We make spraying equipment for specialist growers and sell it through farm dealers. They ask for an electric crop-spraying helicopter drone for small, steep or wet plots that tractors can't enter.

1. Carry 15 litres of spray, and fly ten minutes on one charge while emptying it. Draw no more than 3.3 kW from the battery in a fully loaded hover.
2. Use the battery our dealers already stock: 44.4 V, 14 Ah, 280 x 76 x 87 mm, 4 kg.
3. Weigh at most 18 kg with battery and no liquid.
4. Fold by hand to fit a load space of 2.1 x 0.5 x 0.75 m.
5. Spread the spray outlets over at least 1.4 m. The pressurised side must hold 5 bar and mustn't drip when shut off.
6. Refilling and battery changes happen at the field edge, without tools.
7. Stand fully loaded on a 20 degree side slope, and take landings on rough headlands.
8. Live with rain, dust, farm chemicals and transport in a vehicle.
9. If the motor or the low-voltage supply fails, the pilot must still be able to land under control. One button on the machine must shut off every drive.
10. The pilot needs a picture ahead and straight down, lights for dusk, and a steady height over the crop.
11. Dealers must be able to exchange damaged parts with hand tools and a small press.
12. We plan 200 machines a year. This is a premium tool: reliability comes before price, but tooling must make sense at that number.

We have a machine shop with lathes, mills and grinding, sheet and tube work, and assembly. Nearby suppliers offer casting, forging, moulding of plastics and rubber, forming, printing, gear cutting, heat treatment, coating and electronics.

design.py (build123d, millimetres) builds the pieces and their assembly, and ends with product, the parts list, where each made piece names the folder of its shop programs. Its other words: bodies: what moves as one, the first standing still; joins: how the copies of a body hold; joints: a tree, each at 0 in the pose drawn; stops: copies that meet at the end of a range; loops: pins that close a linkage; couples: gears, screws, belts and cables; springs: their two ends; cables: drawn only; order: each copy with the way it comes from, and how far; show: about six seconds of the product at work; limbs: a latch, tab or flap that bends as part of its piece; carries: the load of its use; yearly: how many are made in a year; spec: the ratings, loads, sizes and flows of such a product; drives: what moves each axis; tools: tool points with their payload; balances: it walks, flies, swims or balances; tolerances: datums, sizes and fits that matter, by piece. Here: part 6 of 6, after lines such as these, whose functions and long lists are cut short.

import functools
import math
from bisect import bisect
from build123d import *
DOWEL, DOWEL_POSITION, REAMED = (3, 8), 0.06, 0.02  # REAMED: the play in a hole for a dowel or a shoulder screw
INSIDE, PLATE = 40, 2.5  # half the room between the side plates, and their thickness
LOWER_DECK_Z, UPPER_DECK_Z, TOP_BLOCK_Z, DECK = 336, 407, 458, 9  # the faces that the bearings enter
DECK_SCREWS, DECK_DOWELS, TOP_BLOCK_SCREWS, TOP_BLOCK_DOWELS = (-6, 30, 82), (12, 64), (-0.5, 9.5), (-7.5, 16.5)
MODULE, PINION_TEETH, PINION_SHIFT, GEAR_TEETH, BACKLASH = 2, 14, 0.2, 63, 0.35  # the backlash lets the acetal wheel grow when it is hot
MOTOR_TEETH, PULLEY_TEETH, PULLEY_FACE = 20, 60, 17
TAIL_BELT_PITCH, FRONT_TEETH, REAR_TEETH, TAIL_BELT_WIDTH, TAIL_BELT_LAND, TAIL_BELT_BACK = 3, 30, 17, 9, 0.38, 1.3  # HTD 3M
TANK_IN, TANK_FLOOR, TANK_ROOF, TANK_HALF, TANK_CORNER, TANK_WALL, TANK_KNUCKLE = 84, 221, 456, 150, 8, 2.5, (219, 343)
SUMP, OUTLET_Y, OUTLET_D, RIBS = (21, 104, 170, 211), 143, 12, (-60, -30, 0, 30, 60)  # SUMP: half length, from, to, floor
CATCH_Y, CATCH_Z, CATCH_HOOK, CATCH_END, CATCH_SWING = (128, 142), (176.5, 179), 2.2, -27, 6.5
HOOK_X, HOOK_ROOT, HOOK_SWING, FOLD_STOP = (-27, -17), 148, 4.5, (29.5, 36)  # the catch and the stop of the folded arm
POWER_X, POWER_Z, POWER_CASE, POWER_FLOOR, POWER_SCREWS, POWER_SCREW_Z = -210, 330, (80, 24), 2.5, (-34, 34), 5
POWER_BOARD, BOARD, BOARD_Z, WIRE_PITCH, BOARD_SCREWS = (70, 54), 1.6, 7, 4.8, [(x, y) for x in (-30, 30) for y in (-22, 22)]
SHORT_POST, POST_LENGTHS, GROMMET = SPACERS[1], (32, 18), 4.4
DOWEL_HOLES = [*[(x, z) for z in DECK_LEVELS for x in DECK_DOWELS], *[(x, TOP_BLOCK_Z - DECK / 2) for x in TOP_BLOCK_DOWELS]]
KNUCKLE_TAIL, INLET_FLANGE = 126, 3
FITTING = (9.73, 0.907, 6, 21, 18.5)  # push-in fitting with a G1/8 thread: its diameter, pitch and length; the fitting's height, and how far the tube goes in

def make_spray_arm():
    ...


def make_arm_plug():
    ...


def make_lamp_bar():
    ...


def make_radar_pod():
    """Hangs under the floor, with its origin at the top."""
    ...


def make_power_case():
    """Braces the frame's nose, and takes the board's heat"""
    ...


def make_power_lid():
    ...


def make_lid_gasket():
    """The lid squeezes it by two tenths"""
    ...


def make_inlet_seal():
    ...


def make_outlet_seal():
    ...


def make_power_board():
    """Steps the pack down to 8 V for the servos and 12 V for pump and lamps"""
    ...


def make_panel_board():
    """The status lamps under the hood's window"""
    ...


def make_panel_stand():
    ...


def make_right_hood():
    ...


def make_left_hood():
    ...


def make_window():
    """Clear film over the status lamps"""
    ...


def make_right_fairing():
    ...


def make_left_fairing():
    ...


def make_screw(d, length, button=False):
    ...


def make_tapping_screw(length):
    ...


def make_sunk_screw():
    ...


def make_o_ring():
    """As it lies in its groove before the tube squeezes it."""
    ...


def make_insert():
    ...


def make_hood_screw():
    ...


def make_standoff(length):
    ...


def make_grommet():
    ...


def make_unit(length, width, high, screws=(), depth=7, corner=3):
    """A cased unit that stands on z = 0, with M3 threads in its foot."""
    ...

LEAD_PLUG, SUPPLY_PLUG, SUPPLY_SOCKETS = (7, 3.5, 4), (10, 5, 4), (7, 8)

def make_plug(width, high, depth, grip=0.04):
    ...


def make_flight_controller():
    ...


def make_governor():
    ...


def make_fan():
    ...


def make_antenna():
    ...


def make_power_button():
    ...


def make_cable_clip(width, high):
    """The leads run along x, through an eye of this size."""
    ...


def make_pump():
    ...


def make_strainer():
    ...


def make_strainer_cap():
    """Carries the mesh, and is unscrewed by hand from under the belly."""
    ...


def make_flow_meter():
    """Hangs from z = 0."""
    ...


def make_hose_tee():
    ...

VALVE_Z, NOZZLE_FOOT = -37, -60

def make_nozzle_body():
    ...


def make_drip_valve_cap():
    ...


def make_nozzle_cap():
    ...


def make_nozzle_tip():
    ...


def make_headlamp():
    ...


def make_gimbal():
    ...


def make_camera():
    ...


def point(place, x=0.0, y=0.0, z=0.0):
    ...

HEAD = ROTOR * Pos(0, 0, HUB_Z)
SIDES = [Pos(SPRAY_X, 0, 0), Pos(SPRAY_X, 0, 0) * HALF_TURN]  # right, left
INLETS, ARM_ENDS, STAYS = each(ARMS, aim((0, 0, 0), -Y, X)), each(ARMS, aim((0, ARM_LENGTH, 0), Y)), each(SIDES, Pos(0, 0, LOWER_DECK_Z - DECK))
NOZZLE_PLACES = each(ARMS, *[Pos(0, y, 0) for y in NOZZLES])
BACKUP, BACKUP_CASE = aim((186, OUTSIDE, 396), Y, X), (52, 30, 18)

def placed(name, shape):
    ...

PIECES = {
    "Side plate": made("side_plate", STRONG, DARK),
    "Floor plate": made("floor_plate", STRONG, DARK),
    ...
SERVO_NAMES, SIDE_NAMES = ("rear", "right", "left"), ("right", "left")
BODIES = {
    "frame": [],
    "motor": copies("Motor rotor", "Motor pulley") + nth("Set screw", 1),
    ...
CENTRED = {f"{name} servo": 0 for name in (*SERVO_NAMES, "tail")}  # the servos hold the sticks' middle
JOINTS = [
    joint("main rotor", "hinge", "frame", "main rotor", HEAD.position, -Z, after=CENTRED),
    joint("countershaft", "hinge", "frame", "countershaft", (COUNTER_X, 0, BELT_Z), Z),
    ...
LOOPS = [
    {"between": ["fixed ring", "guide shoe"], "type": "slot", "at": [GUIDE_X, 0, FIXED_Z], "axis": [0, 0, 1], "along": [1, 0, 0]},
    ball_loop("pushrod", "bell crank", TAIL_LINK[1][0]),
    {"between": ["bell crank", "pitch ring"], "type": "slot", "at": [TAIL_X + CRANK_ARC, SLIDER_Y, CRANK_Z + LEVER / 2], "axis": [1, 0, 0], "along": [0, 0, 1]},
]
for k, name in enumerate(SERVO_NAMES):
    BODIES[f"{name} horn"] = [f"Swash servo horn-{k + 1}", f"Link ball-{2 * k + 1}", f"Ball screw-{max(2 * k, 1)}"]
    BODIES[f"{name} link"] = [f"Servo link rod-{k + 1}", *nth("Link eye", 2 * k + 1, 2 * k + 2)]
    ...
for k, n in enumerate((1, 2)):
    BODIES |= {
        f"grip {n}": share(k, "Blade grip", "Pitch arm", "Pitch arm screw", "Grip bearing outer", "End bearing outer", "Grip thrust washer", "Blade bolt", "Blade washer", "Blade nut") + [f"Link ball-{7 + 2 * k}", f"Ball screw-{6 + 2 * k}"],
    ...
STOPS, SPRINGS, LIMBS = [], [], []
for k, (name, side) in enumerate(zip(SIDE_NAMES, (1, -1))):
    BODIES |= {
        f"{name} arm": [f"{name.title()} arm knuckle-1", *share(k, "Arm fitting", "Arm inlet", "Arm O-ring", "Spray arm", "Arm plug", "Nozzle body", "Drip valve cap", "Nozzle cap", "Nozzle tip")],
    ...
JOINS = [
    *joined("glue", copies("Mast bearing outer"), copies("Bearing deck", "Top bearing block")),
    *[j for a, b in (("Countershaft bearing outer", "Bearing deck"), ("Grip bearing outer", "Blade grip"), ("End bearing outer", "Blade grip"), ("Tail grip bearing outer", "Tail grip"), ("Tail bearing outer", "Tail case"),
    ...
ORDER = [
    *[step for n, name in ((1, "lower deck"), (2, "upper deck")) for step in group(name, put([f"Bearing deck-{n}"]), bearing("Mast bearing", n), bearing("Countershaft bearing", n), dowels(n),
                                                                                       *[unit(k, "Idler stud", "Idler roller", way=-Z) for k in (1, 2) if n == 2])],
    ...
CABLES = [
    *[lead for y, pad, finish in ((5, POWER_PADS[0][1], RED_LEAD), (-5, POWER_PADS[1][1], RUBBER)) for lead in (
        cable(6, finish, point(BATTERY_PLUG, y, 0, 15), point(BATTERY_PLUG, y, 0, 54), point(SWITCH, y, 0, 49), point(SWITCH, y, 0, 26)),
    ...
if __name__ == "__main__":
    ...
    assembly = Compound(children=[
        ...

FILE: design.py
        *placed("Arm O-ring", make_o_ring()),  # Arm O-ring
        *placed("Spray arm", make_spray_arm()),  # Spray arm
        *placed("Arm plug", make_arm_plug()),  # Arm plug
        *placed("Nozzle body", make_nozzle_body()),  # Nozzle body
        *placed("Drip valve cap", make_drip_valve_cap()),  # Drip valve cap
        *placed("Nozzle cap", make_nozzle_cap()),  # Nozzle cap
        *placed("Nozzle tip", make_nozzle_tip()),  # Nozzle tip
        *placed("Pump", make_pump()),  # Pump
        *placed("Strainer", make_strainer()),  # Strainer
        *placed("Strainer cap", make_strainer_cap()),  # Strainer cap
        *placed("Flow meter", make_flow_meter()),  # Flow meter
        *placed("Hose tee", make_hose_tee()),  # Hose tee
        *placed("Pump controller", make_unit(44, 22, 12)),  # Pump controller
        *placed("Belly screw", make_screw(3, 8, True)),  # Belly screw
        *placed("Lamp bar", make_lamp_bar()),  # Lamp bar
        *placed("Headlamp", make_headlamp()),  # Headlamp
        *placed("Camera gimbal", make_gimbal()),  # Camera gimbal
        *placed("Camera", make_camera()),  # Camera
        *placed("Gimbal screw", make_tapping_screw(9.5)),  # Gimbal screw
        *placed("Radar pod", make_radar_pod()),  # Radar pod
        *placed("Radar", make_unit(40, 40, 14)),  # Radar
        *placed("Nose insert", make_insert()),  # Nose insert
        *placed("Nose screw", make_sunk_screw()),  # Nose screw
        *placed("Power case", make_power_case()),  # Power case
        *placed("Thermal pad", make_unit(30, 44, BOARD_Z - POWER_FLOOR)),  # Thermal pad
        *placed("Power board", make_power_board()),  # Power board
        *placed("Power lid", make_power_lid()),  # Power lid
        *placed("Lid gasket", make_lid_gasket()),  # Lid gasket
        *placed("Board screw", make_screw(3, 6, True)),  # Board screw
        *placed("Lid screw", make_screw(3, 6, True)),  # Lid screw
        *placed("Speed controller", make_governor()),  # Speed controller
        *placed("Controller screw", make_screw(3, 8, True)),  # Controller screw
        *placed("Cooling fan", make_fan()),  # Cooling fan
        *placed("Fan screw", make_screw(3, 14, True)),  # Fan screw
        *placed("Main switch", make_unit(48, 30, 26)),  # Main switch
        *placed("Power button", make_power_button()),  # Power button
        *placed("Backup pack", make_unit(*BACKUP_CASE)),  # Backup pack
        *placed("Inlet seal", make_inlet_seal()),  # Inlet seal
        *placed("Outlet seal", make_outlet_seal()),  # Outlet seal
        *placed("Cable clip", make_cable_clip(8.2, 14.5)),  # Cable clip
        *placed("Lead clip", make_cable_clip(3.2, 3.2)),  # Lead clip
        *placed("Damping pad", make_unit(58, 42, 3)),  # Damping pad
        *placed("Flight controller", make_flight_controller()),  # Flight controller
        *placed("Lead plug", make_plug(*LEAD_PLUG)),  # Lead plug
        *placed("Supply plug", make_plug(*SUPPLY_PLUG)),  # Supply plug
        *placed("Satellite antenna", make_antenna()),  # Satellite antenna
        *placed("Panel stand", make_panel_stand()),  # Panel stand
        *placed("Panel board", make_panel_board()),  # Panel board
        *placed("Panel screw", make_tapping_screw(9.5)),  # Panel screw
        *placed("Right hood", make_right_hood()),  # Right hood
        *placed("Left hood", make_left_hood()),  # Left hood
        *placed("Right fairing", make_right_fairing()),  # Right fairing
        *placed("Left fairing", make_left_fairing()),  # Left fairing
        *placed("Window", make_window()),  # Window
        *placed("Long canopy post", make_standoff(POST_LENGTHS[0])),  # Long canopy post
        *placed("Short canopy post", make_standoff(POST_LENGTHS[1])),  # Short canopy post
        *placed("Grommet", make_grommet()),  # Grommet
        *placed("Hood screw", make_hood_screw()),  # Hood screw
        *placed("Canopy screw", make_screw(3, 10, True)),  # Canopy screw
        *placed("Collar screw", make_tapping_screw(13)),  # Collar screw
    ])

product = {
    "name": "Electric crop-spraying helicopter drone",
    "yearly": 200,
    "balances": True,
    "pieces": PIECES,
    "bodies": BODIES,
    "joins": JOINS,
    "joints": JOINTS,
    "loops": LOOPS,
    "stops": STOPS,
    "springs": SPRINGS,
    "limbs": LIMBS,
    "couples": [
        {"follows": "countershaft", "drive": "main rotor", "ratio": GEAR_TEETH / PINION_TEETH, "between": ["Pinion shaft-1", "Main gear-1"]},
        {"follows": "motor", "drive": "countershaft", "ratio": PULLEY_TEETH / MOTOR_TEETH, "between": ["Motor pulley-1", "Drive pulley-1"], "belt": "Main belt-1"},
        {"follows": "tail rotor", "drive": "countershaft", "ratio": FRONT_TEETH / REAR_TEETH, "between": ["Rear tail pulley-1", "Front tail pulley-1"], "belt": "Tail belt-1"},
    ],
    "drives": [
        {"joint": "main rotor", "by": ["Motor stator-1", "Motor rotor-1"], "rated": 26, "peak": 52, "speed": 7200, "brake": False},
        *[{"joint": f"{name} servo", "by": [f"Swash servo case-{n}", f"Swash servo horn-{n}"], "rated": 0.75, "peak": 2.2, "speed": 1000} for n, name in enumerate(SERVO_NAMES, 1)],
        {"joint": "tail servo", "by": ["Tail servo case-1", "Tail servo horn-1"], "rated": 0.4, "peak": 1.2, "speed": 2000},
        {"joint": "camera tilt", "by": ["Camera gimbal-1", "Camera-1"], "rated": 0.03, "peak": 0.08, "speed": 90},
    ],
    "tools": [{"on": f"Tank cradle-{k + 1}", "at": list(point(SIDES[k], 0, OUTLET_Y, TANK_FLOOR)), "payload_kg": 7.5} for k in (0, 1)],
    "carries": [{"on": [f"Tank-{n}"], "newtons": 74} for n in (1, 2)],

    "tolerances": {  # the dowel holes come off jigs with hardened bushes
        "Side plate": {"general": "ISO 2768-mK", "features": [{"at": [x, z, PLATE / 2], "size": "H7", "position": DOWEL_POSITION} for x, z in DOWEL_HOLES]},
        **{name: {"general": "ISO 2768-mK", "features": [{"at": [x, side * (INSIDE - 3), DECK / 2], "size": "H7", "position": DOWEL_POSITION} for x in places for side in (1, -1)]}
           for name, places in (("Bearing deck", DECK_DOWELS), ("Top bearing block", TOP_BLOCK_DOWELS))},
    },
    "cables": CABLES,
    "order": ORDER,
    "show": [
        {"move": {"main rotor": 180, **CENTRED}, "seconds": 1},
        {"move": {"main rotor": 540, "rear servo": 14, "right servo": 14, "left servo": 14, "camera tilt": 60}, "seconds": 1.2, "steady": True},
        {"move": {"main rotor": 900, "rear servo": 26, "right servo": 0, "left servo": 0, "tail servo": 25}, "seconds": 1.2, "steady": True},
        {"move": {"main rotor": 1260, "rear servo": 0, "right servo": 15, "left servo": -15, "tail servo": -25}, "seconds": 1.2, "steady": True},
        {"move": {"main rotor": 1440, **CENTRED, "camera tilt": 0}, "seconds": 1},
        {"move": {"right arm catch": CATCH_SWING, "left arm catch": CATCH_SWING, "right arm hook": HOOK_SWING, "left arm hook": HOOK_SWING}, "seconds": 0.2},
        {"move": {"right arm fold": 90, "left arm fold": 90}, "seconds": 0.8},
        {"move": {f"{name} arm {catch}": 0 for name in SIDE_NAMES for catch in ("catch", "hook")}, "seconds": 0.2},
    ],
    "spec": {"grams": 16400, "volts": 44.4, "watts": 3300, "run_hours": 0.17, "rpm": 1200, "use": "outdoor, wet, vehicle",
             "loads": [{"on": "Rotor hub-1", "newtons": 308, "way": [0, 0, 1], "at": list(HEAD.position)}, {"joint": "main rotor", "newton_metres": 26}, {"in": "Spray arm-1", "bar": 5}],
             "flows": [{"of": "water", "bar": 3, "in": list(point(inlet, z=INLET_FLANGE + FITTING[3] - 1)), "out": list(point(NOZZLE_PLACES[n], z=NOZZLE_FOOT - 20)), "bore": 3} for inlet, n in zip(INLETS, (2, 5))]},
}
